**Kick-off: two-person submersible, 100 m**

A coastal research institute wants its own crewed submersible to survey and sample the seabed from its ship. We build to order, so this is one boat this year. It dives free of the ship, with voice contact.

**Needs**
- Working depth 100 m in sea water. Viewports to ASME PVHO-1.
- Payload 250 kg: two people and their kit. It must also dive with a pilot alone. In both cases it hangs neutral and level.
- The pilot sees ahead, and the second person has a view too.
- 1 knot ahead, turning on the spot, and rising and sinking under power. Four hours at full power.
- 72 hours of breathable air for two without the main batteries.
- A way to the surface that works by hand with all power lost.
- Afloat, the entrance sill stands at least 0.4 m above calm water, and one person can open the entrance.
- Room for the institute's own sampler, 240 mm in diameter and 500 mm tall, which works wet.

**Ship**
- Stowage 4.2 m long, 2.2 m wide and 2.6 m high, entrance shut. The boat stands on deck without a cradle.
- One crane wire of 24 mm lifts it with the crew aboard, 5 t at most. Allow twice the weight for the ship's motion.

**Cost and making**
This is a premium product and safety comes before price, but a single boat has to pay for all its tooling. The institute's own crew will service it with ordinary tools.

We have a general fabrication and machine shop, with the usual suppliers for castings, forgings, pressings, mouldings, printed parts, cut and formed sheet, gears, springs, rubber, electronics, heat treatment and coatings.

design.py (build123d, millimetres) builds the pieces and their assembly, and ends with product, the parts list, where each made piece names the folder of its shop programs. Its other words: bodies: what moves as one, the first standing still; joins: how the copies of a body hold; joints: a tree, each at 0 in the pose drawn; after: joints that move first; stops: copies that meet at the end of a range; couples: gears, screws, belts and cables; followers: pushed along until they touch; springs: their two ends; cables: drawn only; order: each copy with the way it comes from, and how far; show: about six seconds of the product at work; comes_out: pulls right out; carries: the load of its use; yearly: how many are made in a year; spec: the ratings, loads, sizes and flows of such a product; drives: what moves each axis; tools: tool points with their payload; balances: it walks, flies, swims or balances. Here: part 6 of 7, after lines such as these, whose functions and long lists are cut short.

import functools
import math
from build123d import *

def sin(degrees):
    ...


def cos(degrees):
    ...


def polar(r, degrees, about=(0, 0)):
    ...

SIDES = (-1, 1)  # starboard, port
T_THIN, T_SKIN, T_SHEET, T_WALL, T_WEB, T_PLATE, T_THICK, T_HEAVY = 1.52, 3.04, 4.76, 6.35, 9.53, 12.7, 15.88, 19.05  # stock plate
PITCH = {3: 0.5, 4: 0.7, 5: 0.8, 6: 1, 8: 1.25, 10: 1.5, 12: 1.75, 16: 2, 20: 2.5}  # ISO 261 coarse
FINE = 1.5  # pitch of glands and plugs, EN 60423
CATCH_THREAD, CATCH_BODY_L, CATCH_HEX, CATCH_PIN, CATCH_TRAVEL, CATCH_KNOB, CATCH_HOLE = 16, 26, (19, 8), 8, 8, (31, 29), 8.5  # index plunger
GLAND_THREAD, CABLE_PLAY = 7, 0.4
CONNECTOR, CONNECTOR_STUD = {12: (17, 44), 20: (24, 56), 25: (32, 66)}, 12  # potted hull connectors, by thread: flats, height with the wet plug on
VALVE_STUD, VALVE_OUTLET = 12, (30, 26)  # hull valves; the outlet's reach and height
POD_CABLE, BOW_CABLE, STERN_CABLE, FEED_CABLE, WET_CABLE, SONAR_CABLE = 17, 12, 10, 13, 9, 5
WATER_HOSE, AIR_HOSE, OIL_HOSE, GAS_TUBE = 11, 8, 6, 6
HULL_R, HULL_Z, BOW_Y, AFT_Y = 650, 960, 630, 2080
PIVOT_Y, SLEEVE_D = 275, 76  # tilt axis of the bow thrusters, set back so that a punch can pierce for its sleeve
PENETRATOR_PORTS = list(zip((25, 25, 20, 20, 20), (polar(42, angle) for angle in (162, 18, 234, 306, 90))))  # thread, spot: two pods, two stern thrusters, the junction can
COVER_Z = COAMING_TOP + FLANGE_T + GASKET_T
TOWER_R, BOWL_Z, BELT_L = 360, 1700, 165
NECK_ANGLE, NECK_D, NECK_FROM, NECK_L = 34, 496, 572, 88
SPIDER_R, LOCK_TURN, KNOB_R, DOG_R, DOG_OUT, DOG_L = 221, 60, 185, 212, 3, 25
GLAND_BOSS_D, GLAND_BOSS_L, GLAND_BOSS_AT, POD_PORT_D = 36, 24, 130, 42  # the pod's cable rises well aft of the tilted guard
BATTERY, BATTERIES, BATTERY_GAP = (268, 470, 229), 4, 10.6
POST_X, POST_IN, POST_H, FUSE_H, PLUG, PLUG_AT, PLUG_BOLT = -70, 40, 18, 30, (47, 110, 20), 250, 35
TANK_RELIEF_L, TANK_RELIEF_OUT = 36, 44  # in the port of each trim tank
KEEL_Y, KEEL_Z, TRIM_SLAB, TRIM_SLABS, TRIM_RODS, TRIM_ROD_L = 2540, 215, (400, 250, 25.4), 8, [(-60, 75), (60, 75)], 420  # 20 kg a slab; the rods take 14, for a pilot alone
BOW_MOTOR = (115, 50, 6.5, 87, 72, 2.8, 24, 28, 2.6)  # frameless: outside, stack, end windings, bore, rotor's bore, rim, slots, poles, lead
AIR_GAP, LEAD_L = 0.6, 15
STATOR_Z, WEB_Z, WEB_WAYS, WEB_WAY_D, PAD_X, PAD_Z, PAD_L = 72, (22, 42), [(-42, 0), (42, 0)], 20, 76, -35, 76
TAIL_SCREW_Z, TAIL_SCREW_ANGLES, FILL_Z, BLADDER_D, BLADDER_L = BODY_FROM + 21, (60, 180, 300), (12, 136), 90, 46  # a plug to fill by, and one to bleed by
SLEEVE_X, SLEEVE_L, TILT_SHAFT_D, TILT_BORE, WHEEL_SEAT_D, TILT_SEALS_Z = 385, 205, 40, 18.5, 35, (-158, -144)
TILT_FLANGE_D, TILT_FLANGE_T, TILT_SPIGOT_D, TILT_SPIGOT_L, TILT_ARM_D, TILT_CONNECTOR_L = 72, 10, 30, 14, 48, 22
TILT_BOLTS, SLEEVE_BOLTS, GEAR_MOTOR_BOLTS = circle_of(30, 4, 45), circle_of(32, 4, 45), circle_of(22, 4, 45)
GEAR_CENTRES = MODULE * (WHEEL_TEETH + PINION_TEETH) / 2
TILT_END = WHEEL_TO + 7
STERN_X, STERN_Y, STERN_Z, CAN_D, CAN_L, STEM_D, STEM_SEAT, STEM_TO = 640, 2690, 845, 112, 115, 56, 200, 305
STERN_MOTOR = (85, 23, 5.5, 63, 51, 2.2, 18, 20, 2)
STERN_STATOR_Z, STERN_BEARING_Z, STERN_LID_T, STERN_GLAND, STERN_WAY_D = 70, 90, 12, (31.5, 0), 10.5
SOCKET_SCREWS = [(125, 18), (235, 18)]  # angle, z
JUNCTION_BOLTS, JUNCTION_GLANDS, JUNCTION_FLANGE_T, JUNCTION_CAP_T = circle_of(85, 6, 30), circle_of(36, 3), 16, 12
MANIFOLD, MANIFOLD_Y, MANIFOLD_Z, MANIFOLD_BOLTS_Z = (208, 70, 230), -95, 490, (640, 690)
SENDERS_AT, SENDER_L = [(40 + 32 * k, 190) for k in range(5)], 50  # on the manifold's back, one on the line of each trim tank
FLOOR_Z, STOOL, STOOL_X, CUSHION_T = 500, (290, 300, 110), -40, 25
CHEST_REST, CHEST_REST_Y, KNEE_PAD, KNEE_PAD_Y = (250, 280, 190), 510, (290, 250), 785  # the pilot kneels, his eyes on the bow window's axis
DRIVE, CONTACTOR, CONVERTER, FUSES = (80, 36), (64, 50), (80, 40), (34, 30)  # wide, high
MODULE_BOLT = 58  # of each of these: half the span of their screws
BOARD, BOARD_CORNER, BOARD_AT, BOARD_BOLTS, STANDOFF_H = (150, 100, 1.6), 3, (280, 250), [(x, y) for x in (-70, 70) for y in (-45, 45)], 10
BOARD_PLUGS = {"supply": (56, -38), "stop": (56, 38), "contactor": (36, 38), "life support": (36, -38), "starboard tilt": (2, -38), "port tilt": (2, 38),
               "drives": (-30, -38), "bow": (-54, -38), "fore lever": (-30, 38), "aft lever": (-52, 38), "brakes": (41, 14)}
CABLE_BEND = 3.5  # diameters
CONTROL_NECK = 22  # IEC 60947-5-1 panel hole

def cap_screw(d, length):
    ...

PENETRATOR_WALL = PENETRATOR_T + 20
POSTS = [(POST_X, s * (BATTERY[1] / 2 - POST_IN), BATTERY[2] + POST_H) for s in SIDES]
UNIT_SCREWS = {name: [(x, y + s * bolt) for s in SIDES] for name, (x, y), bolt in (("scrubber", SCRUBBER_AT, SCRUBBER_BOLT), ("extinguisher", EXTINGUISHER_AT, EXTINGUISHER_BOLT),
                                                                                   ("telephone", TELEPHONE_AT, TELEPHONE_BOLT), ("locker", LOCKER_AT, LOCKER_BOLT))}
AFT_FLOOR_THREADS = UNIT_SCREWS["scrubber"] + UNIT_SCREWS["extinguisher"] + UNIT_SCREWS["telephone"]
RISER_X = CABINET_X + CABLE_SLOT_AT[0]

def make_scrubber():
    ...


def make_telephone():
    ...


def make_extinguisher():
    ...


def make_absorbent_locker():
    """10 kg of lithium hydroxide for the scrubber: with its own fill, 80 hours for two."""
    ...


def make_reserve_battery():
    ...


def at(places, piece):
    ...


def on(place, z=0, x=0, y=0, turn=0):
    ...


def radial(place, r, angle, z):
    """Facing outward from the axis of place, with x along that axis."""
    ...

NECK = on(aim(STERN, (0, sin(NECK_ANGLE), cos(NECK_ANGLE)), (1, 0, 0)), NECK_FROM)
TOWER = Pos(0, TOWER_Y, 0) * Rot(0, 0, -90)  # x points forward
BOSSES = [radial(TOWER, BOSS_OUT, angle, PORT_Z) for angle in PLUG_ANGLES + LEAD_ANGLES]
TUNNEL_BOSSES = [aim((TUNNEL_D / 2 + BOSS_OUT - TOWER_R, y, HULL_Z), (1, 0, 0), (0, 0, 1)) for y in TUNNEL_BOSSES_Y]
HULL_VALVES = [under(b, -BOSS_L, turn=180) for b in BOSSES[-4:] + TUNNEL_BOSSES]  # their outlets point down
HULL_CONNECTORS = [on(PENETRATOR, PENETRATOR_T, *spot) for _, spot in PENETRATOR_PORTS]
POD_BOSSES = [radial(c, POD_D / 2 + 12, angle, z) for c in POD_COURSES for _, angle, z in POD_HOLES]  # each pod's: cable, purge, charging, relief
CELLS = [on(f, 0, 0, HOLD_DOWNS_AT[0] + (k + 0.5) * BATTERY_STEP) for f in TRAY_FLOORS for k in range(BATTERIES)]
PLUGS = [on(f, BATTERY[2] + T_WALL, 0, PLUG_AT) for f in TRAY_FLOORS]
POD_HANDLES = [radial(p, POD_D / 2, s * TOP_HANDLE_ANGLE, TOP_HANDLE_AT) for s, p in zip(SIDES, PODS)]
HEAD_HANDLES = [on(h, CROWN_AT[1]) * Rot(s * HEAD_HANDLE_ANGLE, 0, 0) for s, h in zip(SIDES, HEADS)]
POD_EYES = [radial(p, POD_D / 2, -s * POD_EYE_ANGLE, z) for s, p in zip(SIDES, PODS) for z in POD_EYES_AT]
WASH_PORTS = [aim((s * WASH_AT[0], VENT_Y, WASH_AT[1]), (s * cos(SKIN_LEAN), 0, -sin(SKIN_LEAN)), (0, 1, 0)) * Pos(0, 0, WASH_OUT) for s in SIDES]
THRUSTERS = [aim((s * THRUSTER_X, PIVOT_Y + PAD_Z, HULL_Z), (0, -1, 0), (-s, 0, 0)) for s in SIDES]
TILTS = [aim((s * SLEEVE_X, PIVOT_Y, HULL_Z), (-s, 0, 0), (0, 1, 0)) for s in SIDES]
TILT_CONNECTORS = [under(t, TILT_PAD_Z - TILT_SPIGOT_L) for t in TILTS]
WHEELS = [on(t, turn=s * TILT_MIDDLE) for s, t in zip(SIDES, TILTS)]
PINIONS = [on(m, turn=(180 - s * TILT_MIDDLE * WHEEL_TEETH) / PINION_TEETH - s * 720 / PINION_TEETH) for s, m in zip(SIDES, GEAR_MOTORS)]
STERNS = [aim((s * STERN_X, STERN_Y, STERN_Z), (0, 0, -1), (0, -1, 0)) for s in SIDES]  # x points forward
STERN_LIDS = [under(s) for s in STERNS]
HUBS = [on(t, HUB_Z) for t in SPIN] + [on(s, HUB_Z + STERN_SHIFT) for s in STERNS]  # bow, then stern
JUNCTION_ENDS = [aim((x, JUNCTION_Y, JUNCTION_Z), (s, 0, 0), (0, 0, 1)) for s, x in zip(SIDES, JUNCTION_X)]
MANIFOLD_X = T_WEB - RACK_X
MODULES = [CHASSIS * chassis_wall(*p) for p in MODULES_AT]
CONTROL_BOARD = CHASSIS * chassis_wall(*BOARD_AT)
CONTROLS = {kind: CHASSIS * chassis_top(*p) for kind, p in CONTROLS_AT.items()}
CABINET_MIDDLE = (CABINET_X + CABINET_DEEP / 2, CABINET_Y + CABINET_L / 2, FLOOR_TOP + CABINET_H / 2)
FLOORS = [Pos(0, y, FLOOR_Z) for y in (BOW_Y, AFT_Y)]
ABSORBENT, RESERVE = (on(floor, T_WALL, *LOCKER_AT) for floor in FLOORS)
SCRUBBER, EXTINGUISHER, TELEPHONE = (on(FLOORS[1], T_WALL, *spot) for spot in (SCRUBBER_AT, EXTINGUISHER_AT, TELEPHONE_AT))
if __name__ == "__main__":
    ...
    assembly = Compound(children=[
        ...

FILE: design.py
        SCRUBBER * make_scrubber(),  # Scrubber-1
        EXTINGUISHER * make_extinguisher(),  # Extinguisher-1
        TELEPHONE * make_telephone(),  # Telephone-1
        RESERVE * make_reserve_battery(),  # Reserve battery-1
        ABSORBENT * make_absorbent_locker(),  # Absorbent locker-1
        *at([on(f, T_WALL + 4, *p) for f, spots in zip(FLOORS[::-1], (AFT_FLOOR_THREADS, [])) for p in spots + UNIT_SCREWS["locker"]], cap_screw(6, 10)),  # Floor screw
    ])


S355, STAINLESS, ALLOY, BRONZE = "structural steel S355", "stainless steel 316", "aluminium 6061-T6", "phosphor bronze"
ORANGE, DARK, WHITE, PALE, SLATE = "#d95f26 paint", "#23272b paint", "#f0eee2 paint", "#c9cfc6 paint", "#465666 paint"
PORT, STARBOARD, AFT, FORE, ABOVE, BELOW = [1, 0, 0], [-1, 0, 0], [0, 1, 0], [0, -1, 0], [0, 0, 1], [0, 0, -1]
BOTH = (1, 2)  # copy numbers: starboard, port
HAND = {1: "starboard", 2: "port"}
OUT = {1: STARBOARD, 2: PORT}
TUNNEL_BOSS_NAMES = [f"Hull boss-{len(BOSSES) + n + 1}" for n in range(len(TUNNEL_BOSSES))]


def made(material, finish, *names):
    return {name: {"folder": name.lower().replace(" ", "_"), "material": material, "finish": finish} for name in names}


def standard(size, *names, finish="stainless steel"):
    return {name: {"bought": size, "finish": finish} for name in names}


def unit(name, sold_as, material, finish, grams, *threads):
    return {name: {"bought": sold_as, "material": material, "finish": finish, "grams": grams, **({"threads": list(threads)} if threads else {})}}


def thread(male, d, start, end, pitch=None):
    return {"male": male, "d": d, "pitch": pitch or PITCH[d], "from": list(start), "to": list(end)}


def stud(d, length, pitch=None):
    return thread(True, d, (0, 0, 0), (0, 0, -length), pitch)


def glands(d, cable, *names):
    sold_as = f"brass cable gland M{d} x 1.5 for a {cable} mm cable, with its O-ring, tight to 25 bar"
    return {name: unit(name, sold_as, "brass", "nickel-plated", 2 * d, stud(d, GLAND_THREAD, FINE))[name] for name in names}


def unions(d, hose, *names, kind="hose union"):
    sold_as = f"brass {kind} M{d} x 1.5 for a {hose} mm hose, with its O-ring, 40 bar"
    return {name: unit(name, sold_as, "brass", "nickel-plated", 2 * d, stud(d, GLAND_THREAD, FINE))[name] for name in names}


def gas_union(name, more=""):
    return unit(name, f"stainless tube union M12 x 1.5 for {GAS_TUBE} mm tube, with its O-ring, 400 bar{more}", STAINLESS, "stainless steel", 30, stud(12, GLAND_THREAD, FINE))


def potted(name, d, pins, grams):
    return unit(name, f"potted subsea bulkhead connector M{d} x 1.5 with its O-ring and mate, {pins}, 70 bar open-faced", STAINLESS, "black rubber", grams, stud(d, CONNECTOR_STUD, FINE))


def some(name, count, lot=1):
    """The copies of the lot-th set of count."""
    return [f"{name}-{(lot - 1) * count + k + 1}" for k in range(count)]


def join(kind, names, *others):
    return [[name, other, kind] for name in ([names] if isinstance(names, str) else names) for other in others]


def weld(names, *others):
    """Full-penetration MAG seams on the pressure hull, TIG on stainless, with 309L wire where it meets plain steel, fillets elsewhere."""
    # The spheres' panels come with their bevels; those of the openings and of rolled and spun shells are ground at fit-up
    return join("weld", names, *others)


def way(place, sign=1):
    """The z axis of a place."""
    return [round(sign * v, 6) for v in place.z_axis.direction]


def spot(place, z=0, x=0, y=0):
    return [round(v, 3) for v in on(place, z, x, y).position]


def put(names, *moves):
    """A step of the assembly: moves are (direction, distance), from the piece's place outward."""
    names = [names] if isinstance(names, str) else list(names)
    if len(moves) == 1:
        return {"put": names, "from": list(moves[0][0]), "travel": moves[0][1]}
    path = [[round(v * distance, 3) for v in direction] for direction, distance in moves]
    return {"put": names, "path": [move for move in path if math.hypot(*move) > 1]}


def group(name, first, *steps):
    return {"group": name, "steps": [{"put": [first]}, *steps]}


BOW_MOTOR_NAME = "frameless torque motor 115 x 50, bore 72, 8.2 N m, wound for 900 rpm at 48 V, Hall sensors"
STERN_MOTOR_NAME = "frameless torque motor 85 x 23, bore 51, 2.4 N m, wound for 500 rpm at 48 V, Hall sensors"
GEAR_MOTOR_NAME = "planetary gear motor 56 mm, 24 V, 30 rpm, 10 N m, keyed shaft, with encoder and spring-applied brake 6 W"
CATCH_NAME = "stainless index plunger M16x1.5, pin 8, travel 8, with rest position"


def nth(k, *names):
    return [f"{name}-{k}" for name in names]


def each(step, ks=BOTH):
    """The entries that step gives for each side, in one list."""
    return [entry for k in ks for entry in step(k)]


def tilted(side, degrees):
    """Outboard, and so far above level."""
    return [round(SIDES[side - 1] * cos(degrees), 6), 0, round(sin(degrees), 6)]


def via_cover(names, start, *moves):
    """Into the cabin through the bow sphere's cover; start is the middle of the pieces in their place."""
    x, y, z = (a + sum(direction[i] * distance for direction, distance in moves) for i, a in enumerate(start))
    if y > BOW_Y + HULL_R / 2:
        moves += (([-x, 0, HULL_Z - z], 1),)
        x, z = 0, HULL_Z
    return put(names, *moves, ([-x, BOW_Y - y, 0], 1), (ABOVE, COVER_Z + 700 - z))


def sphere_seams(end):
    front, rear, top, bottom = nth(1, *(f"{end} {name} panel" for name in ("front", "rear", "top", "bottom")))
    return weld([front, rear, top, bottom], *some(f"{end} side panel", 2)) + weld([front, rear], top, bottom)


def pod_group(k):
    (fore, aft), middle = some("Pod end course", 2, k), f"Pod middle course-{k}"
    hoops, bearers, bosses = some("Pod hoop", 3, k), some("Tray bearer", 3, k), zip(some("Pod boss", 4, k), POD_BOSSES[4 * k - 4:])
    return group(f"{HAND[k]} pod", middle, put(bearers[1], (FORE, 300)), put(fore, (FORE, 30)), put(aft, (AFT, 30)), put(bearers[0], (FORE, 50)), put(bearers[2], (AFT, 80)),
                 put(some("Tray rail", 2, k), (FORE, 2000)), put(hoops[0], (FORE, 780)), put(hoops[1], (AFT, 780)), put(f"Pod tail-{k}", (AFT, 30)), put(hoops[2], (AFT, 230)),
                 put(f"Mouth flange-{k}", (FORE, 30)), *(put(boss, (way(place), 40)) for boss, place in bosses), put(f"Grab handle-{k}", (way(POD_HANDLES[k - 1]), 60)),
                 put(some("Pod eye", 2, k), (way(POD_EYES[2 * k - 1]), 60)))


def tank_group(k):
    ears, ribs = some("Eared rib", 2, k), some("Tank rib", 2, k)
    return group(f"{HAND[k]} upper tank", f"Tank shell-{k}", put(ribs[0], (FORE, 460)), put(ribs[1], (AFT, 120)), put(ears[1], (FORE, 200)), put(f"Tank strap-{k}", (FORE, 170)),
                 put(f"Tank head-{k}", (FORE, 30)), put(ears[0], (FORE, 200)), put(f"Tank end-{k}", (AFT, 30)), put(f"Gland boss-{2 + k}", (BELOW, 40)))


def ballast_steps(k):
    inboard = [-v for v in OUT[k]]
    return [group(f"{HAND[k]} ballast tank", f"Middle bulkhead-{k}", put(nth(k, "Fore tank skin"), (FORE, 30)), put(nth(k, "Aft tank skin"), (AFT, 30)),
                  put(f"Gland boss-{k}", (way(WASH_PORTS[k - 1]), 40)), put(f"Gland boss-{6 + k}", (ABOVE, 40)), put(nth(k, "Fore bulkhead"), (FORE, 30)), put(nth(k, "Aft bulkhead"), (AFT, 30)),
                  put(nth(k, "Fore tank liner", "Aft tank liner"), (inboard, 600)), put(nth(k, "Name board", "Skin strap"), (way(WASH_PORTS[k - 1]), 40))),
            put(f"@{HAND[k]} ballast tank", (tilted(k, 45), 900))]


def rotor_group(k):
    bearings = [nth(n, "Main bearing inner", "Main bearing outer") for n in (2 * k - 1, 2 * k)]
    return group(f"{HAND[k]} rotor", f"Bow shaft-{k}", put(f"Bow rotor-{k}", (FORE, 300)), *(put(pair, (FORE, 150)) for pair in bearings),
                 put(nth(k, "End bearing inner", "End bearing outer"), (AFT, 30)))


def propeller_steps(n, out):
    name = f"{('Left', 'Right')[n % 2]} propeller-{(n + 1) // 2}"
    return [put(f"Seal sleeve-{n}", (out, 120)), put(f"Propeller key-{n}", (way(radial(HUBS[n - 1], 0, 0, 0)), 6), (out, 150)), put(name, (out, 120)),
            put(f"Propeller washer-{n}", (out, 60)), put(f"Propeller nut-{n}", (out, 60))]


def thruster_steps(k):
    """Built on the bench; then filled with oil and bled, with the shaft upright."""
    hand, place, inboard = HAND[k], THRUSTERS[k - 1], [-v for v in OUT[k]]
    return [rotor_group(k),
            group(f"{hand} nose", f"Thruster nose-{k}", put(f"Thruster seal-{2 * k - 1}", (AFT, 30)), put(f"Shaft seal-{k}", (FORE, 20))),
            group(f"{hand} tail", f"Thruster tail-{k}", put(f"Thruster seal-{2 * k}", (FORE, 30)), put(f"Bladder-{k}", (FORE, 80))),
            group(f"{hand} guard", f"Guard ring-{k}", put(some("Guard spoke", 3, k), (FORE, 30)), put(f"Guard band-{k}", (FORE, 30))),
            group(f"{hand} tilt shaft", f"Tilt shaft-{k}", put(f"Spigot seal-{k}", (OUT[k], 20)), put(f"Tilt penetrator-{k}", (OUT[k], 40)),
                  *(put(seal, (inboard, 230)) for seal in some("Tilt seal", 2, k))),
            group(f"{hand} thruster", f"Thruster housing-{k}", put(nth(k, "Bow stator", "Bow windings", "Bow leads"), (FORE, 130)), put(f"@{hand} rotor", (FORE, 160)), put(f"@{hand} nose", (FORE, 230)),
                  put(f"@{hand} guard", (FORE, 200)), put(some("Nose screw", 6, k), (FORE, 200)), *propeller_steps(k, FORE),
                  put(f"@{hand} tilt shaft", (inboard, 120)), put(some("Tilt flange screw", 4, k), (inboard, 420)), put(f"@{hand} tail", (AFT, 70)),
                  *(put(screw, (way(radial(place, 0, angle, 0)), 40)) for screw, angle in zip(some("Tail screw", 3, k), TAIL_SCREW_ANGLES)), put(some("Fill plug", 2, k), (inboard, 420)))]


def tilt_steps(k):
    hand, place, inboard = HAND[k], TILTS[k - 1], [-v for v in OUT[k]]
    inner, outer = some("Tilt bush", 2, k)
    return [put(outer, (OUT[k], 60)), via_cover(inner, spot(place), (inboard, 60)),
            group(f"{hand} tilt drive", f"Tilt motor plate-{k}", put(f"Tilt stop pin-{k}", (inboard, 30)), put(nth(k, "Tilt motor", "Tilt motor shaft"), (OUT[k], 50)),
                  put(some("Tilt motor screw", 4, k), (inboard, 50)), put(f"Tilt pinion-{k}", (inboard, 40)), put(f"Pinion screw-{k}", (way(radial(PINIONS[k - 1], 0, 180, 0)), 20), (inboard, 60))),
            via_cover(f"@{hand} tilt drive", spot(place, -60, GEAR_CENTRES / 2), (inboard, 30)), via_cover(some("Sleeve screw", 4, k), spot(place), (inboard, 60)),
            *thruster_steps(k), put(f"@{hand} thruster", (OUT[k], 520)),
            via_cover(f"Wheel key-{k}", spot(place), (way(radial(WHEELS[k - 1], 0, 0, 0)), 5.5), (inboard, 60)),
            *(via_cover(name, spot(place), (inboard, 80)) for name in nth(k, "Tilt wheel", "Wheel circlip", "Gear cover")),
            via_cover(some("Gear cover screw", 2, k), spot(place, 0, GEAR_CENTRES), (inboard, 80))]


def stern_steps(k):
    hand, n = HAND[k], k + 2
    return [group(f"{hand} stern rotor", f"Stern shaft-{k}", put(f"Stern rotor-{k}", (BELOW, 360)), put(nth(k + 4, "Main bearing inner", "Main bearing outer"), (BELOW, 320)),
                  put(nth(n, "End bearing inner", "End bearing outer"), (ABOVE, 30))),
            group(f"{hand} stern lid", f"Stern lid-{k}", put(f"Stern lid seal-{k}", (BELOW, 30)), put([*nth(k, "Stern gland", "Oil union"), f"Fill plug-{k + 4}"], (ABOVE, 20))),
            group(f"{hand} stern thruster", f"Stern body-{k}", put(f"Stem bush-{k}", (BELOW, 50)), put(f"Stern seal-{k}", (BELOW, 20)), put(nth(k, "Stern stator", "Stern windings", "Stern leads"), (ABOVE, 100)),
                  put(f"@{hand} stern rotor", (ABOVE, 400)), put(f"@{hand} stern lid", (ABOVE, 40)), put(some("Stern lid screw", 4, k), (ABOVE, 50))),
            put(f"@{hand} stern thruster", (ABOVE, 200), (AFT, 600)),
            *(put(screw, (way(radial(STERNS[k - 1], 0, angle, 0)), 400)) for screw, (angle, _) in zip(some("Socket screw", 2, k), SOCKET_SCREWS)), *propeller_steps(n, BELOW)]


def battery_steps(k):
    hand = HAND[k]
    return [group(f"{hand} battery", f"Battery tray-{k}", put(some("Battery", BATTERIES, k), (ABOVE, 300)), put(f"Hold down-{k}", (ABOVE, 50)),
                  *(put(some(name, BATTERIES + 1, k), move) for name, move in (("Hold down rod", (ABOVE, 280)), ("Tray nut", (BELOW, 40)), ("Hold down nut", (ABOVE, 40)))),
                  put(nth(k, "Battery fuse", "Battery plug", "Recombiner"), (ABOVE, 40)), put(some("Plug screw", 2, k), (ABOVE, 40))),
            put(f"@{hand} battery", (FORE, 2900)), put(some("Tray screw", 2, k), (ABOVE, 25), (FORE, 900)), put(f"Strongback-{k}", (FORE, 40), (OUT[k], 700)),
            put(some("Strongback screw", 2, k), (FORE, 50), (OUT[k], 700)),
            group(f"{hand} pod head", f"Pod head-{k}", put(f"Head flange-{k}", (AFT, 30)), put(f"Head boss-{k}", (FORE, 30)), put(f"Head handle-{k}", (way(HEAD_HANDLES[k - 1]), 60)),
                  put(some("Pod eye", 2, k + 2), (FORE, 80)), put(f"Head seal-{k}", (AFT, 30))),
            put(f"@{hand} pod head", (FORE, 40), (OUT[k], 700)), put(f"Head sealing ring-{k}", (FORE, 700)), put(f"Head screw-{k}", (FORE, 900))]


def glazing(kind, glass, n, place, bolts, *moves):
    moves = moves or [(way(place), 200)]
    return [put(names, *moves) for names in (*nth(n, f"{kind} gasket", glass, f"{kind} seal", f"{kind} cushion", f"{kind} ring"), some(f"{kind} screw", len(bolts), n))]


def via_window(names, x, y, high=T_WALL):
    """A floor board goes in flat through the bow window's opening; x is its middle, and y the centre of its sphere."""
    return put(names, (ABOVE, HULL_Z - FLOOR_Z - high / 2), (STARBOARD, x), (FORE, y + 1000))


def pinch(name, seat):
    return put(name, (way(seat), 50))


def hinge(name, on_body, place, **more):
    return {"name": name, "type": "hinge", "on": on_body, "moves": name, "at": spot(place), "axis": way(place), **more}


def catch(name, on_body, place, n, sign, drawn=CATCH_TRAVEL, **more):
    """An index plunger: its spring holds it in, and its notch out."""
    return hinge(name, on_body, place, type="slide", axis=way(place, sign), range=[round(drawn - CATCH_TRAVEL, 1), drawn], holds_by=nth(n, "Catch body", "Catch pin"), **more)


def lay(d, corners, body="frame"):
    """Points and directions of a cable that is clipped along straights and eased round each corner."""
    points = [Vector(*corner) for corner in corners]
    ways = [(b - a).normalized() for a, b in zip(points, points[1:])]
    eases = [0, *(math.tan(math.radians(a.get_angle(b) / 2)) for a, b in zip(ways, ways[1:])), 0]
    radii = [(b - a).length / max(p + q, 0.01) for a, b, p, q in zip(points, points[1:], eases, eases[1:])]
    stations = [(points[0], ways[0])]
    for k, ease in enumerate(eases[1:-1], 1):
        run = ease * min(radii[k - 1], radii[k], CABLE_BEND * d / min(max(ease, 0.1), 1) ** 1.5)
        stations += [(points[k] - ways[k - 1] * run, ways[k - 1]), (points[k] + ways[k] * run, ways[k])]
    stations.append((points[-1], ways[-1]))
    apart = [a for a, b in zip(stations, stations[1:]) if (a[0] - b[0]).length > 2] + stations[-1:]
    return [[body, [round(v, 1) for v in point], [round(v, 3) for v in direction]] for point, direction in apart]


def cable(d, *corners, finish="black rubber", body="frame", then=()):
    return {"d": d, "finish": finish, "through": lay(d, corners, body) + list(then)}


def sided(k, *corners):
    """Corners given as (outboard, aft, up)."""
    return [(SIDES[k - 1] * x, y, z) for x, y, z in corners]


def round_tower(r, angle, z):
    return spot(radial(TOWER, r, angle, z))


def down_neck(angle, turn):
    """From the belt, and down the neck's port side, clear of the rungs."""
    return [round_tower(305, angle, BOWL_Z - 60), round_tower(285, 135, BOWL_Z - 160), *(spot(NECK, z, *polar(205, turn)) for z in (NECK_L + 10, -40))]


def from_valve(n, drop):
    """The outlet of the n-th hull valve, and a corner below it."""
    reach, high = VALVE_OUTLET
    return [spot(HULL_VALVES[n], high, reach + run) for run in (0, drop)]


def steel_tube(*corners):
    return cable(GAS_TUBE, *corners, finish="stainless steel")


def to_shelf(n, drop, place):
    """From a hull valve in the tunnel, along its side."""
    outlet, (x, y, z) = from_valve(n, drop)
    end = spot(place, -40)
    return steel_tube(outlet, (x, y, z), (x, 1110, z), (*end[:2], z), end)


def under_shelf(start, end, drop=40):
    """From the outlet of one unit to the inlet of another."""
    return steel_tube(*stub(on(start, 0, -4), drop), *stub(on(end, 0, 4), drop)[::-1])


def to_penetrator(n, drop):
    """The last two corners of a wet cable to the n-th connector in the keel."""
    return [spot(HULL_CONNECTORS[n], CONNECTOR[PENETRATOR_PORTS[n][0]][1] + run) for run in (drop, 0)]


def from_penetrator(n, slot_y, top):
    """From its tail, under the floor, and up into the cabinet."""
    x, y, z = spot(HULL_CONNECTORS[n], -PENETRATOR_WALL)
    return [(x, y, z), (x, y, 445), (RISER_X, slot_y, 445), (RISER_X, slot_y, top)]


def terminal(n, along=0):
    """On the n-th module of the cabinet."""
    return spot(MODULES[n], (*[DRIVE[1]] * 4, CONTACTOR[1], CONVERTER[1], FUSES[1], FUSES[1])[n] + 8, -along, 16 - MODULE_BOLT)


def plug(name):
    return spot(CONTROL_BOARD, STANDOFF_H + BOARD[2] + 8, *BOARD_PLUGS[name])


def into(end, x=RISER_X):
    """The last two corners of a lead to the back wall."""
    return [(x, *end[1:]), end]


def jumper(d, start, end, x=RISER_X):
    return cable(d, *into(start, x)[::-1], *into(end, x), finish="grey plastic")


def stub(place, drop=40):
    """The terminals under a panel unit, and a corner below them."""
    return [spot(place, -40), spot(place, -40 - drop)]


def junction(k, n):
    """The last two corners of a cable to the n-th gland of the junction can."""
    return [spot(JUNCTION_ENDS[k - 1], z, *JUNCTION_GLANDS[n]) for z in ((88, 104)[k - 1], 28)]


def post(battery, end, rise=0):
    x, y, z = POSTS[end > 0]
    return spot(CELLS[battery], z + rise, x, y)


def pod_cables(k):
    first, last, (x, y, z) = BATTERIES * (k - 1), BATTERIES * k - 1, spot(POD_BOSSES[4 * k - 4], CONNECTOR[25][1])
    socket, charging = PLUGS[k - 1] * Pos(0, 0, PLUG[2] / 2), POD_BOSSES[4 * k - 2]
    inside = [spot(socket, 0, 0, -PLUG[1] / 2), (x, y, spot(socket)[2]), spot(POD_BOSSES[4 * k - 4], -GLAND_BOSS_L - 4)]
    lead = [(x, y, z), (x, y, z + 65), *sided(k, (575, y - 60, z + 65), (545, y - 60, z - 50), (412, 510, 419), (412, 800, 419), (290, 800, 360), (160, 795, 300), (160, 790, 145)), *to_penetrator(k - 1, 66)]
    poles = [[spot(socket, rise, s * 11, PLUG[1] / 2 + run) for rise, run in ((70, 130), (0, 60), (0, 0))] for s in SIDES]
    return [cable(POD_CABLE, *inside), cable(POD_CABLE, *lead), cable(POD_CABLE, *from_penetrator(k - 1, 690 + 20 * k, 640), *stub(on(CONTROLS["switch"], 0, 0, -9 * SIDES[k - 1]), 70)[::-1]),
            cable(FEED_CABLE, spot(charging, -GLAND_BOSS_L - 4), spot(charging, -75), spot(socket, 80, 40, 250), spot(socket, 80, 0, 0), spot(socket, PLUG[2] / 2)),
            cable(7, post(first, -1, FUSE_H), post(first, -1, 70), spot(socket, 70, POST_X, 150), *poles[0], finish="red rubber"), cable(7, post(last, 1), post(last, 1, 60), *poles[1]),
            *(cable(7, post(n, 1), post(n, 1, 35), post(n + 1, -1, 35), post(n + 1, -1), finish="red rubber") for n in range(first, last))]


def bow_thruster_cables(k):
    """The dry one twists 50 degrees each way along the tilt shaft's 360 mm bore; the other lies in the oil."""
    hole, thruster, end, body = (RISER_X + 12 * SIDES[k - 1], 683), THRUSTERS[k - 1], terminal(2 - k, -15), f"{HAND[k]} tilt"
    across = [(-275, 330, 525), (hole[0], 330, 525), (hole[0], 370, hole[1])] if k == 1 else [(hole[0], 330, hole[1])]
    in_cabin = [end, (hole[0], *end[1:]), (hole[0], end[1], hole[1]), *across[::-1], *sided(k, (275, PIVOT_Y, HULL_Z)), spot(TILTS[k - 1], TILT_END)]
    tail, (across_motor, _) = TILT_CONNECTORS[k - 1], WEB_WAYS[0]
    return [cable(BOW_CABLE, *in_cabin, then=[[body, spot(tail, -CONNECTOR_STUD - 4), way(tail)]]),
            cable(BOW_CABLE, spot(tail, TILT_CONNECTOR_L), spot(thruster, PAD_Z, across_motor), spot(thruster, STATOR_Z - BOW_MOTOR[2] - LEAD_L, across_motor), body=body)]


def stern_thruster_cables(k):
    x, y, _ = spot(STERN_LIDS[k - 1], 0, *STERN_GLAND)
    end = terminal(k + 1, -20)
    return [cable(STERN_CABLE, (x, y, STERN_Z - STERN_STATOR_Z + STERN_MOTOR[1] + STERN_MOTOR[2] + LEAD_L), (x, y, STERN_Z + 75),
                  *sided(k, (610, 2580, STERN_Z + 75), (605, 2580, 665), (605, 2250, 660), (470, 2220, 480), (418, 2150, 415), (418, 1000, 415), (295, 930, 345), (165, 880, 285), (140, 850, 176)),
                  *to_penetrator(k + 1, 45)),
            cable(STERN_CABLE, *from_penetrator(k + 1, end[1], end[2]), end)]


def tilt_motor_cables(k):
    """One for the motor and its encoder, and one tied to it for the brake."""
    x, z, motor = RISER_X + 12 * SIDES[k - 1], 712, (SLEEVE_X + 159, PIVOT_Y + GEAR_CENTRES + 23, HULL_Z)
    across = [(-480, 440, 700), (-290, 346, 520), (x - 25, 346, 520)] if k == 1 else [(440, 410, 760)]
    run = [*sided(k, motor, (motor[0], motor[1] + 50, HULL_Z)), *across, (x, 410, z), (x, 560, z)]
    return [cable(d, *run, *into(plug(name), x), finish="grey plastic") for d, name in ((5, f"{HAND[k]} tilt"), (3, "brakes"))]


def from_stand(n, place, end):
    """From a unit on the lever stand, along the floor, and into the cabinet by its fore grommet."""
    (x, y, z), lane, hole = stub(place)[1], CHEST_REST_Y - CHEST_REST[1] / 2 - 12, (RISER_X + 6 * n - 6, CABINET_MIDDLE[2] + 2)
    return cable(4, *stub(place), (x, lane, z + 5 * n), (hole[0], lane, z + 5 * n), (hole[0], 410, hole[1]), (hole[0], 560, hole[1]), *into(end, hole[0]), finish="grey plastic")


def to_hood(x, *end):
    """From the waist under the deck, past the neck, to the stern ballast tank."""
    return [(x, 1490, 1400), (x, AFT_Y, 1540), (x, 2500, 1440), *end]


def blow_hose(k):
    """It ends low in the tank, so that no air passes from side to side."""
    return sided(k, (720, 1300, 900), (716, 1300, 1080))


def from_manifold(k, z):
    """Aft over the rack and through the fore cradle."""
    start = (MANIFOLD_X + 40 + 80 * (k - 1), MANIFOLD_Y + MANIFOLD[1] / 2, z)
    return [start, (start[0], 120, z), *([(330, 135, z - 20)] if k == 2 else []), *sided(k, (385, 260, z - 35))]


product = {
    "name": "Submersible",
    "yearly": 1,
    "pieces": {
        **made(S355, ORANGE, "Bow front panel", "Bow side panel", "Bow top panel", "Bow rear panel", "Bow bottom panel", "Aft front panel", "Aft side panel", "Aft top panel",
               "Aft rear panel", "Aft bottom panel", "Tunnel", "Coaming", "Neck ring", "Tower bowl", "Tower belt", "Tower dome",
               "Mast brace", "Hinge lug", "Hatch beam", "Grip bridge", "Hatch grip"),
        **made(S355, PALE, "Cover dome", "Cover eye", "Lid dome", "Cleat stem", "Cleat bar"),
        # Every land that a seal lies on is stainless, and so is every wall that holds trim water; they are painted outside like the steel round them
        **made(STAINLESS, PALE, "Window seat", "Port seat", "Cover flange", "Hatch seat", "Lid rim"),
        **made(STAINLESS, ORANGE, "Penetrator seat", "Coaming flange", "Trim tank head", "Trim tank shell", "Trim tank end", "Tank shell", "Tank head", "Tank end", "Stern tank shell", "Stern tank bottom"),
        **made(STAINLESS, SLATE, "Mouth flange", "Head flange"),
        **made(STAINLESS, "#6b4436 paint", "Junction flange", "Junction cap"),
        **made(S355, SLATE, "Mast"),

        **made(STAINLESS, "stainless steel", "Window ring", "Port ring", "Penetrator plate", "Hull boss", "Lid boss", "Stop bar", "Spring bar", "Lock lug"),
        **made("stainless spring steel 301", "stainless steel", "Hatch spring"),
        **made("acetal (POM)", "black plastic", "Spring arbor", "Release shoe"),
        **made(BRONZE, "bronze", "Hinge pin", "Lock spindle"),
        **made("acrylic", "clear", "Window", "Port glass"),
        **made("rubber EPDM", "black rubber", "Cover gasket"),
        **made("rubber CR", "black rubber", "Window gasket", "Window cushion", "Port gasket", "Port cushion"),
        **standard("ISO4762 M8x30", "Window screw", "Penetrator screw"),
        **standard("ISO4762 M8x25", "Cover screw", "Swivel screw"),
        **standard("ISO4762 M5x16", "Port screw"),
        **standard("ISO4026 M4x6", "Mast screw"),
        **standard("ISO7089 M16", "Hinge washer", "Lock washer"),
        **standard("ISO7040 M16", "Hinge nut", "Lock nut"),
        **unit("Dog screw", "thrust screw M8 x 25 with a hexagon socket and a POM tip, A4", STAINLESS, "stainless steel", 7, stud(8, DOG_L)),
        **standard("ISO4035 M8", "Dog nut"),
        **standard("ISO2338 12x26", "Lock stop pin"),
        **standard("ORING 440x5", "Window seal", finish="black rubber"),
        **standard("ORING 104x3", "Port seal", finish="black rubber"),
        **standard("ORING 123x4", "Penetrator seal", finish="black rubber"),
        "Hatch seal": {"bought": "ORING 480x5", "material": "rubber NBR, 50 Shore A", "finish": "black rubber"},
        **standard("ORING 20x3", "Lock seal", finish="black rubber"),
        **potted("Power penetrator", 25, "2 x 100 A", 380),
        **potted("Stern penetrator", 20, "3 x 30 A and 5 signal pins", 220),
        **potted("Feed penetrator", 20, "2 x 30 A and 2 signal pins", 220),
        **potted("Tower penetrator", 12, "2 signal pins", 70),
        **glands(12, SONAR_CABLE, "Tower gland"),
        **unions(20, WATER_HOSE, "Tank union"),
        **unit("Tank relief valve", "in-line sea water relief valve M20 x 1.5, opens 13 bar over the sea, 20 l/min, with its O-ring", STAINLESS, "stainless steel", 230,
               stud(20, 10, FINE), thread(False, 20, (0, 0, TANK_RELIEF_L), (0, 0, TANK_RELIEF_L - GLAND_THREAD - 2), FINE)),
        **gas_union("Air union"),
        **unions(12, AIR_HOSE, "Blow union", kind="hose union and non-return valve"),
        **gas_union("Oxygen union", ", oxygen-clean, with a 0.3 mm restrictor"),
        **unit("Hull valve", "angle stop valve 6 mm, 400 bar, oxygen-clean, M12 x 1.5 stud with its O-ring, tube fitting", STAINLESS, "stainless steel", 130, stud(12, VALVE_STUD, FINE)),
        **unit("Cabin relief valve", "non-return relief valve M12 x 1.5, 0.02 bar, with its O-ring", STAINLESS, "stainless steel", 60, stud(12, 10, FINE)),
        **unit("Catch body", CATCH_NAME, STAINLESS, "stainless steel", 45, stud(CATCH_THREAD, CATCH_BODY_L, FINE)),
        **unit("Catch pin", CATCH_NAME, "hardened stainless steel, PA6 knob", "black plastic", 30),
        **unit("Catch nut", "thin nut ISO 8675 M16 x 1.5, A4", STAINLESS, "stainless steel", 18, thread(False, CATCH_THREAD, (0, 0, 0), (0, 0, 8), FINE)),
        **unit("Plug sealing ring", "sealing ring DIN 7603 A 12 x 16 x 1.5", "copper", "copper", 1),
        **unit("Blanking plug", "screw plug DIN 910 M12 x 1.5, A4", STAINLESS, "stainless steel", 22, stud(12, 12, FINE)),
        **unit("Transducer", "underwater telephone transducer 25 kHz, potted", "polyurethane", "#2b2f36 plastic", 900),
        **unit("Lock handle", "fixed ball handle 40 mm, M10 stud", "bakelite", "black plastic", 70, stud(10, 12)),
        **made(S355, ORANGE, "Pod end course", "Pod middle course", "Pod tail", "Pod head", "Head boss", "Grab handle", "Head handle", "Tray bearer", "Strongback", "Side bar",
               "Trim tank rib", "Tank rib", "Eared rib", "Fore bulkhead", "Middle bulkhead", "Aft bulkhead",
               "Fore tank skin", "Aft tank skin", "Fore tank liner", "Aft tank liner", "Deck beam", "Lifting lug", "Bumper bar", "Bumper side", "Bumper hanger", "Bumper stay", "Pod hoop",
               "Stern hood", "Hood end"),
        **made(S355, DARK, "Fore cradle", "Aft cradle", "Fore post", "Aft post", "Air bottle collar", "Oxygen collar", "Tank strap", "Tank saddle", "Plank bracket", "Deck plate",
               "Link cheek", "Rope socket", "Bow rail", "Side rail", "Rail sleeve", "Rail cap", "Fore strut", "Aft strut", "Rail tie", "Stanchion", "Battery tray", "Hold down",
               "Tray rail", "Oxygen seat", "Stern tank saddle", "Hood bracket", "Fairlead"),
        **made(S355, SLATE, "Plank", "Plank stay"),
        **made(S355, PALE, "Bail", "Skin strap"),
        **made(S355, WHITE, "Name board"),
        **{name: {"folder": "cover_eye", "material": S355, "finish": finish} for name, finish in (("Pod eye", ORANGE), ("Plank eye", PALE), ("Platform eye", DARK))},
        **made(STAINLESS, "stainless steel", "Gland boss", "Pod boss", "Lifting pin"),
        **made(S355, ORANGE, "Trim keel"),
        **made("mild steel S235", DARK, "Trim weight"),
        **standard("ORING 492x6", "Head seal", finish="black rubber"),
        **unit("Anode", "bolt-on disc anode, 90 mm", "zinc", "zinc", 750),
        **standard("ISO4762 M8x20", "Anode screw"),
        **standard(f"ROD M16x{TRIM_ROD_L}", "Trim rod"),
        **standard("ISO7089 M16", "Trim washer"),
        **standard("ISO7040 M16", "Trim nut"),
        **standard("ISO4762 M5x25", "Plug screw"),
        **standard("ISO4762 M16x220", "Head screw"),
        **standard("ISO4762 M8x30", "Strongback screw"),
        **standard("ISO4762 M8x16", "Tray screw"),
        **standard("ISO4762 M6x40", "Air bottle screw", "Oxygen screw"),
        **standard("ROD M10x265", "Hold down rod"),
        **standard("ISO7040 M10", "Hold down nut", "Tray nut"),
        **standard("ISO7040 M20", "Lifting nut"),
        **potted("Pod penetrator", 25, "2 x 100 A", 380),
        **potted("Charging socket", 25, "2 x 40 A, with a pressure cap", 260),
        **unit("Purge plug", "hexagon screw plug M25 x 1.5 with its O-ring, A4", STAINLESS, "stainless steel", 110, stud(25, 10, FINE)),
        **unit("Recombiner", "palladium hydrogen recombiner 50 x 60, M6 stud", STAINLESS, "stainless steel", 220, stud(6, 6)),
        **unit("Air bottle liner", "self-adhesive EPDM strip 12.7 x 3, 715 long", "rubber", "black rubber", 32),
        **unit("Oxygen liner", "self-adhesive EPDM strip 12.7 x 3, 533 long", "rubber", "black rubber", 24),
        **unit("Lifting washer", "large washer ISO 7093 M20, A4", STAINLESS, "stainless steel", 77),
        **unit("Head sealing ring", "sealing ring DIN 7603 A 16 x 22 x 1.5", "copper", "copper", 2),
        **unit("Relief valve", "battery gas relief valve M25 x 1.5, 0.1 bar", STAINLESS, "stainless steel", 150, stud(25, 10, FINE)),
        **unit("Vent valve", "submersible solenoid vent valve 24 V 8 W, M20 x 1.5", "brass", "#23272b paint", 700, stud(20, 10, FINE)),
        **unit("Wash plug", "screw plug M20 x 1.5 with a 60 mm hand knob and its O-ring", "PA6-GF30", "black plastic", 110, stud(20, 10, FINE)),
        **unit("Battery", "sealed lead-acid traction battery 12 V 230 Ah", "PP", "dark grey plastic", 70000, *(thread(False, 8, (x, y, z), (x, y, z - 14)) for x, y, z in POSTS)),
        **unit("Battery fuse", "battery terminal fuse 58 V 70 A, ignition-proof, in its M8 holder", "PBT-GF30", "red plastic", 60, stud(8, 10)),
        **unit("Battery plug", "two-pole battery connector 120 A, mated pair", "PC", "blue plastic", 160),
        **unit("Air bottle", "steel air cylinder 50 l, 200 bar, with valve", "steel", "#23272b paint", 66000),
        **unit("Oxygen bottle", "steel oxygen cylinder 10 l, 200 bar, with valve", "steel", WHITE, 14000),
        **made(ALLOY, WHITE, "Thruster housing", "Thruster nose", "Thruster tail"),
        **made(ALLOY, "dark grey anodised aluminium", "Stern body", "Stern lid"),
        **made(STAINLESS, "stainless steel", "Bow shaft", "Stern shaft", "Tilt sleeve", "Tilt shaft", "Guard ring", "Guard spoke", "Release sleeve", "Release bar", "Weight guide", "Weight sole"),
        **made(STAINLESS, SLATE, "Guard band"),
        **made(BRONZE, "#3a3328 bronze", "Right propeller", "Left propeller"),
        **made(BRONZE, "bronze", "Tilt bush", "Stem bush", "Release spindle"),
        **made("steel C45", "blackened steel", "Tilt wheel", "Tilt pinion"),
        **made(S355, PALE, "Tilt motor plate", "Lock spider", "Release lever"),
        **made("PA12", "white plastic", "Gear cover"),
        **made(S355, DARK, "Stern socket", "Stern arm", "Stern brace", "Stern spoke", "Stern fender", "Weight keeper"),
        **made("mild steel S235", DARK, "Drop weight"),
        **unit("Bow stator", BOW_MOTOR_NAME, "laminated silicon steel", "steel", 1097),
        **unit("Bow windings", BOW_MOTOR_NAME, "copper, potted", "copper", 370),
        **unit("Bow leads", BOW_MOTOR_NAME, "copper wire in ptfe, glass-epoxy board", "green", 5),
        **unit("Bow rotor", BOW_MOTOR_NAME, "steel ring with neodymium magnets", "nickel", 683),
        **unit("Stern stator", STERN_MOTOR_NAME, "laminated silicon steel", "steel", 291),
        **unit("Stern windings", STERN_MOTOR_NAME, "copper, potted", "copper", 170),
        **unit("Stern leads", STERN_MOTOR_NAME, "copper wire in ptfe, glass-epoxy board", "green", 3),
        **unit("Stern rotor", STERN_MOTOR_NAME, "steel ring with neodymium magnets", "nickel", 191),
        **unit("Tilt motor", GEAR_MOTOR_NAME, "steel and zinc", "steel", 1950, *(thread(False, 5, (x, y, 0), (x, y, -10)) for x, y in GEAR_MOTOR_BOLTS)),
        **unit("Tilt motor shaft", GEAR_MOTOR_NAME, "steel C45", "steel", 35),
        **unit("Shaft seal", "rotary shaft seal 24 x 40 x 7, type A, nbr", "rubber", "black rubber", 12),
        **unit("Stern seal", "rotary shaft seal 24 x 40 x 7, type A, nbr", "rubber", "black rubber", 12),
        **unit("Seal sleeve", "shaft seal sleeve 20 x 24 x 16, with a ground chromium oxide face", STAINLESS, "dark grey ceramic", 17),
        **unit("Bladder", "compensator diaphragm 90 x 46, nbr", "rubber", "black rubber", 50),
        **unit("Fill plug", "socket screw plug DIN 906 M12 x 1.5, A4", STAINLESS, "stainless steel", 9, stud(12, 12, FINE)),
        **unit("Propeller key", "parallel key DIN 6885 A 6 x 6 x 32, A4", STAINLESS, "stainless steel", 9),
        **unit("Wheel key", "parallel key DIN 6885 A 10 x 8 x 20", "steel C45", "steel", 11),
        **unit("Wheel circlip", "shaft circlip DIN 471 35 x 1.5, groove 33 x 1.6", "spring steel", "blackened steel", 4),
        **unit("Release handle", "fixed ball handle 40 mm, M10 stud", "bakelite", "red plastic", 70, stud(10, 12)),
        **standard("BEARING 6205", "Main bearing inner", "Main bearing outer", finish="steel"),
        **standard("BEARING 6204", "End bearing inner", "End bearing outer", finish="steel"),
        **standard("ORING 108x4", "Thruster seal", finish="black rubber"),
        **standard("ORING 34x3.5", "Tilt seal", finish="black rubber"),
        **standard("ORING 25x3", "Spigot seal", finish="black rubber"),
        **standard("ORING 80x3", "Stern lid seal", finish="black rubber"),
        **standard("ORING 20x3", "Release seal", finish="black rubber"),
        **standard("ISO4026 M8x25", "Tail screw"),
        **standard("ISO4026 M8x16", "Socket screw"),
        **standard("ISO4026 M5x8", "Pinion screw"),
        **standard("ISO4762 M6x30", "Nose screw"),
        **standard("ISO4762 M6x20", "Tilt flange screw"),
        **standard("ISO4762 M5x16", "Sleeve screw", "Tilt motor screw"),
        **standard("ISO4762 M5x20", "Stern lid screw", "Shoe screw"),
        **standard("ISO7089 M16", "Propeller washer", "Release washer"),
        **standard("ISO7040 M16", "Propeller nut", "Release nut"),
        **standard("ISO4762 M4x10", "Gear cover screw"),
        **standard("ISO2338 12x32", "Tilt stop pin"),
        **standard("ISO2338 12x26", "Release stop pin"),
        **potted("Tilt penetrator", 20, "3 x 70 A and 5 signal pins", 110),
        **unit("Thrust washer", "PTFE-faced thrust washer ISO 6525, 26 x 44 x 1.5", "bronze", "bronze", 11),
        **glands(16, STERN_CABLE, "Stern gland"),
        **unions(12, OIL_HOSE, "Oil union"),
        **made(STAINLESS, "stainless steel", "Canister shell", "Canister bottom", "Canister flange", "Canister band", "Canister lid", "Canister knob", "Canister pipe", "Canister handle",
               "Canister rod", "Canister eye"),
        **made(S355, DARK, "Canister collar", "Bow platform", "Sounder box", "Sounder wall", "Sounder bezel", "Beacon foot", "Rack back", "Junction bracket", "Pump collar", "Filter collar", "Manifold plate",
               "Lamp bracket", "Box rail"),
        **made(S355, SLATE, "Sounder plate", "Box port", "Platform gusset"),
        **made(S355, ORANGE, "Rack side"),
        **made(S355, "#6b4436 paint", "Junction tube"),
        **made(S355, WHITE, "Lamp collar", "Cabinet chassis", "Cabinet end", "Cabinet cover"),
        **made("rubber EPDM", "black rubber", "Slot guard"),
        **made(S355, PALE, "Floor bearer", "Side board", "Seat board", "Bow floor", "Aft floor", "Stool", "Chest rest", "Lever stand", "Valve shelf", "Rung"),
        **made("foam", "black foam", "Cushion", "Chest pad", "Knee pad"),
        **made("FR4", "green", "Control board"),
        "Float half": {"folder": "trim_tank_head", "material": STAINLESS, "finish": "#9a8428 paint"},
        **standard("ISO4762 M5x10", "Canister lid screw"),
        **standard("ISO4762 M6x40", "Canister screw", "Lamp screw", "Pump screw", "Filter screw"),
        **standard("ISO4762 M6x25", "Junction screw"),
        **standard("ISO4762 M10x25", "Manifold screw"),
        **standard("ISO4762 M6x10", "Cabinet screw", "Floor screw"),
        **standard("ISO4762 M6x16", "Bearer screw"),
        **standard("ISO4762 M3x5", "Cabinet cover screw"),
        **standard("ISO4762 M3x6", "Board screw", "Module screw"),
        **standard("ORING 129x4", "Junction seal", finish="black rubber"),
        **glands(20, WET_CABLE, "Junction gland", "Platform gland"),
        **glands(20, FEED_CABLE, "Feed gland"),
        **unit("Sounder nut", "lock nut M20 x 1.5", "brass", "nickel-plated", 12, thread(False, 20, (0, 0, 0), (0, 0, 6), FINE)),
        **unit("Grommet", "rubber grommet for a 70 mm hole, 70 x 60, 1.5 mm panel", "rubber", "black rubber", 15),
        **unit("Echo sounder", "echo sounder 200 kHz, 24 V 2 W, RS-485, M20 x 1.5 stem", "polyurethane", "#2b2f36 plastic", 250, stud(20, 14, FINE)),
        **unit("Beacon", "submersible strobe beacon with its own cells, M20 x 1.5 stud", ALLOY, "aluminium", 1900, stud(20, 18, FINE)),
        **unit("Lamp", "underwater floodlight 24 V 60 W, RS-485, 300 m", ALLOY, WHITE, 2400),
        **unit("Trim pump", "submersible reversible piston pump unit 24 V 250 W, 8 l/min, relief valve 12 bar, RS-485", "cast iron", "#7a4a34 paint", 31000),
        **unit("Water filter", "sea water strainer 100 mm", "PP", "#27438c plastic", 900),
        **unit("Manifold", "submersible solenoid valve manifold, 8 valves, 24 V 8 W, RS-485, with three outputs and five sender inputs", ALLOY, "#59626e paint", 9500,
               *(thread(False, 10, (0, 0, z - MANIFOLD_Z), (20, 0, z - MANIFOLD_Z)) for z in MANIFOLD_BOLTS_Z),
               *(thread(False, 12, (x, MANIFOLD[1] / 2, z), (x, MANIFOLD[1] / 2 - 12, z), FINE) for x, z in SENDERS_AT)),
        **unit("Tank sender", "submersible pressure sender 0 to 25 bar absolute, 4 to 20 mA, M12 x 1.5", STAINLESS, "stainless steel", 90, stud(12, 10, FINE)),
        **unit("Compensator", "oil pressure compensator 0.7 l, M16 stud", ALLOY, ORANGE, 2200, stud(16, 12)),
        **unit("Motor drive", "brushless motor drive 48 V 30 A, 70 A peak, Hall inputs", ALLOY, "black anodised aluminium", 450),
        **unit("Contactor", "DC contactor 48 V 150 A, coil 24 V 8 W", "PBT-GF30", "black plastic", 500),
        **unit("Fuse block", "split-bus fuse block 58 V with cover, fuses 2 x 30 A, 2 x 15 A and 25 A", "PBT-GF30", "black plastic", 150),
        **unit("Branch fuse block", "fuse block 32 V with cover, fuses 30 A, 10 A and 3 A", "PBT-GF30", "black plastic", 140),
        **unit("Outboard breaker", "two-pole DC circuit breaker 20 A with a 24 V under-voltage release, M22 bush", "PA6-GF30", "black plastic", 140, stud(CONTROL_NECK, 14, FINE)),
        **unit("Cabin monitor", "cabin air monitor for oxygen, carbon dioxide and pressure, with its own cells, M22 bush", "ABS", "grey plastic", 240, stud(CONTROL_NECK, 14, FINE)),
        **unit("Reserve battery", "uninterruptible supply 24 V 100 Ah LiFePO4, with float charger 1 A, shore socket, protection, thermistor and output fuses", "steel", "grey paint", 23000),
        **unit("Absorbent locker", "sealed case of lithium hydroxide cartridges, 10 kg", "PP", "yellow plastic", 12000),
        **unit("Converter", "DC converter 48 V to 24 V, 40 A, short-circuit proof", ALLOY, "aluminium", 650),
        **unit("Standoff", "hexagon standoff M3 x 10, male-female", "brass", "nickel-plated", 2, stud(3, 6), thread(False, 3, (0, 0, STANDOFF_H), (0, 0, STANDOFF_H - 7))),
        **unit("Thrust lever", "two-axis Hall joystick 5 V, M22 bush", "PA6-GF30", "black plastic", 90, stud(CONTROL_NECK, 14, FINE)),
        **unit("Stop button", "emergency stop 22 mm, 40 mm head, twist release, 2 NC", "PA6-GF30", "red plastic", 60, stud(CONTROL_NECK, 14, FINE)),
        **unit("Main switch", "battery selector switch 48 V 150 A, M22 bush", "PA6-GF30", "black plastic", 260, stud(CONTROL_NECK, 14, FINE)),
        **unit("Depth gauge", "depth gauge 80 mm, 0 to 160 m, M22 stem", STAINLESS, "stainless steel", 350, stud(CONTROL_NECK, 14, FINE)),
        **unit("Compass", "gyro heading indicator 70 mm, 24 V 3 W, M22 stem", "ABS", "black plastic", 200, stud(CONTROL_NECK, 14, FINE)),
        **unit("Dive panel", "touch panel 3.5 inch, 24 V 6 W, RS-485, M22 bush", "PC", "black plastic", 250, stud(CONTROL_NECK, 14, FINE)),
        **unit("Blow valve", "panel ball valve 6 mm, 25 bar, M22 bush", "brass", "nickel-plated", 300, stud(CONTROL_NECK, 14, FINE)),
        **unit("Air reducer", "panel pressure reducer 200 to 20 bar, with a contents gauge 0 to 315 bar and a non-return outlet, M22 bush", "brass", "nickel-plated", 750, stud(CONTROL_NECK, 14, FINE)),
        **unit("Oxygen reducer", "panel oxygen reducer 200 to 3 bar, with a contents gauge 0 to 315 bar and a non-return outlet, M22 bush", "brass", "nickel-plated", 750, stud(CONTROL_NECK, 14, FINE)),
        **unit("Panel nut", "panel nut M22 x 1.5", "brass", "nickel-plated", 10, thread(False, CONTROL_NECK, (0, 0, 0), (0, 0, 5), FINE)),
        **unit("Scrubber", "carbon dioxide scrubber with fan 24 V 12 W and oxygen flow meter", STAINLESS, "stainless steel", 7500),
        **unit("Telephone", "underwater telephone set 24 V 10 W", "steel", "grey paint", 3000),
        **unit("Extinguisher", "fire extinguisher 2 kg in its floor holder", "steel", "red paint", 3900),
    },
    "bodies": {
        "frame": ["Bow bottom panel-1"],
        **{f"{HAND[k]} tilt": [*nth(k, "Thruster housing", "Thruster nose", "Thruster tail", "Bladder", "Bow stator", "Bow windings", "Bow leads", "End bearing outer", "Shaft seal",
                                    "Guard ring", "Guard band", "Tilt shaft", "Spigot seal", "Tilt penetrator", "Wheel key", "Tilt wheel", "Wheel circlip"),
                               *(copy for name, count in (("Thruster seal", 2), ("Fill plug", 2), ("Tail screw", 3), ("Main bearing outer", 2), ("Guard spoke", 3), ("Nose screw", 6), ("Tilt seal", 2), ("Tilt flange screw", 4))
                                 for copy in some(name, count, k))] for k in BOTH},
        **{f"{HAND[k]} pinion": nth(k, "Tilt motor shaft", "Tilt pinion", "Pinion screw") for k in BOTH},
        **{f"{HAND[k]} bow propeller": [f"{('Right', 'Left')[k - 1]} propeller-1", *some("Main bearing inner", 2, k),
                                        *nth(k, "Bow shaft", "Bow rotor", "End bearing inner", "Seal sleeve", "Propeller key", "Propeller washer", "Propeller nut")] for k in BOTH},
        **{f"{HAND[k]} stern propeller": [f"{('Right', 'Left')[k - 1]} propeller-2", f"Main bearing inner-{k + 4}", *nth(k, "Stern shaft", "Stern rotor"),
                                          *nth(k + 2, "End bearing inner", "Seal sleeve", "Propeller key", "Propeller washer", "Propeller nut")] for k in BOTH},
        "hatch": [*nth(1, "Lid rim", "Hatch seal", "Lid dome", "Lid boss", "Lock stop pin", "Grip bridge", "Hatch grip", "Spring bar"), *some("Hatch beam", 2)],
        "hatch catch": ["Catch pin-1"],
        "hatch lock": [*nth(1, "Lock spindle", "Lock spider", "Lock washer", "Lock nut"), *some("Lock seal", 2), *some("Lock handle", 2), *some("Dog screw", 3), *some("Dog nut", 3)],
        "ballast release": [*nth(1, "Release spindle", "Release lever", "Release handle", "Release bar", "Release shoe"), *some("Release seal", 2), *some("Release washer", 2), *some("Release nut", 2),
                            *some("Shoe screw", 2), *nth(2, "Catch body", "Catch nut")],
        "release catch": ["Catch pin-2"],
        "drop weight": [*some("Drop weight", 2), "Weight sole-1"],
        "lifting link": [*some("Link cheek", 2), "Rope socket-1"],
    },
    "joins": [
        # Pressure hull and tower
        *sphere_seams("Bow"), *sphere_seams("Aft"),
        *weld("Tunnel-1", "Bow rear panel-1", "Aft front panel-1", "Release sleeve-1", "Lifting lug-1", *TUNNEL_BOSS_NAMES),
        *weld("Lifting lug-1", "Bow rear panel-1", "Aft front panel-1"),
        *weld("Window seat-1", "Bow front panel-1"),
        *each(lambda k: weld(f"Window seat-{k + 1}", "Aft front panel-1", f"Aft side panel-{k}") + weld(f"Tilt sleeve-{k}", f"Bow side panel-{k}")),
        *weld("Bow bottom panel-1", "Penetrator seat-1", *some("Floor bearer", 2)), *weld("Aft bottom panel-1", "Trim keel-1", *some("Floor bearer", 2, 2)),
        *weld(some("Valve shelf", 2), "Bow side panel-2"), *weld("Valve shelf-3", "Aft side panel-2"),
        *weld("Aft rear panel-1", *some("Rung", 2), *some("Stern tank saddle", 2), *some("Hood bracket", 2)), *weld("Stern hood-1", "Gland boss-6", *some("Hood end", 2), *some("Hood bracket", 2)),
        *weld("Stern tank shell-1", "Tank head-3", "Stern tank bottom-1", *some("Stern tank saddle", 2)), *weld("Stern tank bottom-1", "Gland boss-5"),
        *weld("Cabinet chassis-1", *some("Cabinet end", 2)), *join("glue", "Slot guard-1", "Cabinet chassis-1"),
        *weld("Seat board-1", "Chest rest-1", "Lever stand-1"), *weld("Seat board-2", "Stool-1"),
        *join("glue", "Chest pad-1", "Chest rest-1"), *join("glue", "Knee pad-1", "Seat board-1"), *join("glue", "Cushion-1", "Stool-1"),
        *(entry for kind in ("Window", "Port") for n in (1, 2, 3) for pad, seat in (("gasket", "seat"), ("cushion", "ring")) for entry in join("glue", f"{kind} {pad}-{n}", f"{kind} {seat}-{n}")),
        *weld("Coaming-1", "Bow top panel-1", "Coaming flange-1"), *weld("Cover dome-1", "Cover flange-1", *some("Cover eye", 2)),
        *weld("Neck ring-1", "Aft top panel-1", "Aft rear panel-1", "Tower bowl-1"),
        *weld("Tower belt-1", "Tower bowl-1", "Tower dome-1", "Cleat stem-1", *some("Port seat", 3), *some("Hull boss", len(BOSSES))),
        *weld("Cleat bar-1", "Cleat stem-1"), *weld("Mast brace-1", "Mast-1"),
        *weld("Tower dome-1", "Mast-1", "Mast brace-1", "Hatch seat-1", *some("Hinge lug", 2)),
        *weld("Hatch seat-1", *some("Lock lug", 3)), *weld("Stop bar-1", *some("Hinge lug", 2)),
        *weld("Lid dome-1", "Lid rim-1", "Lid boss-1"), *weld(some("Hatch beam", 2), "Lid dome-1", "Grip bridge-1", "Spring bar-1"), *weld("Hatch grip-1", "Grip bridge-1"),
        *join("glue", "Hatch seal-1", "Lid rim-1"), *join("press", "Lock stop pin-1", "Lid boss-1"), *join("press", "Release stop pin-1", "Release sleeve-1"),
        *weld("Weight keeper-1", "Release sleeve-1", *some("Weight guide", 2)), *weld("Drop weight-1", "Drop weight-2", "Weight sole-1"),
        # Cradles and pods
        *weld("Fore cradle-1", "Bow bottom panel-1", *some("Bow side panel", 2)), *weld("Aft cradle-1", "Aft cradle-2"),
        *each(lambda k: [
            *weld(f"Aft cradle-{k}", "Aft bottom panel-1", f"Pod end course-{2 * k}", *nth(k, "Aft side panel", "Aft strut", "Stern arm", "Stern brace")),
            *weld(f"Pod end course-{2 * k - 1}", "Fore cradle-1", f"Pod hoop-{3 * k - 2}", f"Tray bearer-{3 * k - 2}", *some("Pod boss", 2, 2 * k - 1),
                  *nth(k, "Pod middle course", "Mouth flange", "Fore post", "Grab handle")),
            *weld(f"Pod middle course-{k}", f"Pod eye-{2 * k - 1}", *nth(3 * k - 1, "Pod hoop", "Tray bearer")), *weld(some("Tray rail", 2, k), *some("Tray bearer", 3, k)),
            *weld(f"Pod end course-{2 * k}", f"Pod eye-{2 * k}", *some("Pod boss", 2, 2 * k), *nth(3 * k, "Pod hoop", "Tray bearer"), *nth(k, "Pod middle course", "Pod tail", "Aft post")),
            *weld(f"Pod head-{k}", *nth(k, "Head flange", "Head boss", "Head handle"), *some("Pod eye", 2, k + 2)), *join("glue", f"Head seal-{k}", f"Head flange-{k}"),
            *weld(f"Side bar-{k}", *nth(k, "Fore post", "Aft post")),
            *weld(f"Air bottle collar-{2 * k - 1}", "Bow bottom panel-1"), *weld(f"Air bottle collar-{2 * k}", "Aft bottom panel-1"),
            *weld([*some("Oxygen collar", 2, k), f"Oxygen seat-{k}"], "Aft rear panel-1"),
            *(entry for bottle, kind in (("Air bottle", "Air bottle"), ("Oxygen bottle", "Oxygen")) for n in (2 * k - 1, 2 * k)
              for entry in join("glue", f"{kind} liner-{n}", f"{kind} collar-{n}") + join("clamp", f"{bottle}-{k}", f"{kind} liner-{n}")),
            *weld(f"Trim tank shell-{k}", *nth(k, "Trim tank head", "Trim tank end"), *some("Trim tank rib", 2, k)), *weld(f"Trim tank end-{k}", "Tunnel-1")]),
        # Tanks, deck and rail
        *each(lambda k: [
            *weld(f"Tank shell-{k}", f"Gland boss-{2 + k}", *nth(k, "Tank head", "Tank end", "Tank strap"), *some("Eared rib", 2, k), *some("Tank rib", 2, k)),
            *weld(f"Tank saddle-{k}", f"Tank strap-{k}", f"Bow side panel-{k}"),
            *weld(f"Fore bulkhead-{k}", *nth(k, "Tank end", "Bow side panel", "Fore tank skin", "Fore tank liner")),
            *weld(f"Middle bulkhead-{k}", "Tunnel-1", *nth(k, "Fore tank skin", "Fore tank liner", "Aft tank skin", "Aft tank liner")),
            *weld(f"Aft bulkhead-{k}", *nth(k, "Aft side panel", "Aft tank skin", "Aft tank liner", "Rail tie")),
            *weld(f"Fore tank skin-{k}", "Deck beam-1", *nth(k, "Fore tank liner", "Name board"), *some("Plank bracket", 3, k)[:2]),
            *weld(f"Aft tank skin-{k}", "Deck beam-2", f"Plank bracket-{3 * k}", f"Gland boss-{6 + k}", *nth(k, "Aft tank liner", "Gland boss", "Skin strap")),
            *weld(f"Plank-{k}", *some("Plank bracket", 3, k), *some("Fairlead", 2, k), *nth(k, "Plank stay", "Stanchion", "Plank eye")), *weld(f"Plank stay-{k}", f"Eared rib-{2 * k - 1}"),
            *weld(f"Rail sleeve-{k}", "Bow rail-1", f"Side rail-{k}"),
            *weld(f"Side rail-{k}", *nth(k, "Rail cap", "Fore strut", "Aft strut", "Rail tie", "Stanchion")), *weld(f"Bow side panel-{k}", *nth(k, "Fore strut", "Lamp bracket")),
            *join("clamp", f"Lamp-{k}", f"Lamp collar-{k}")]),
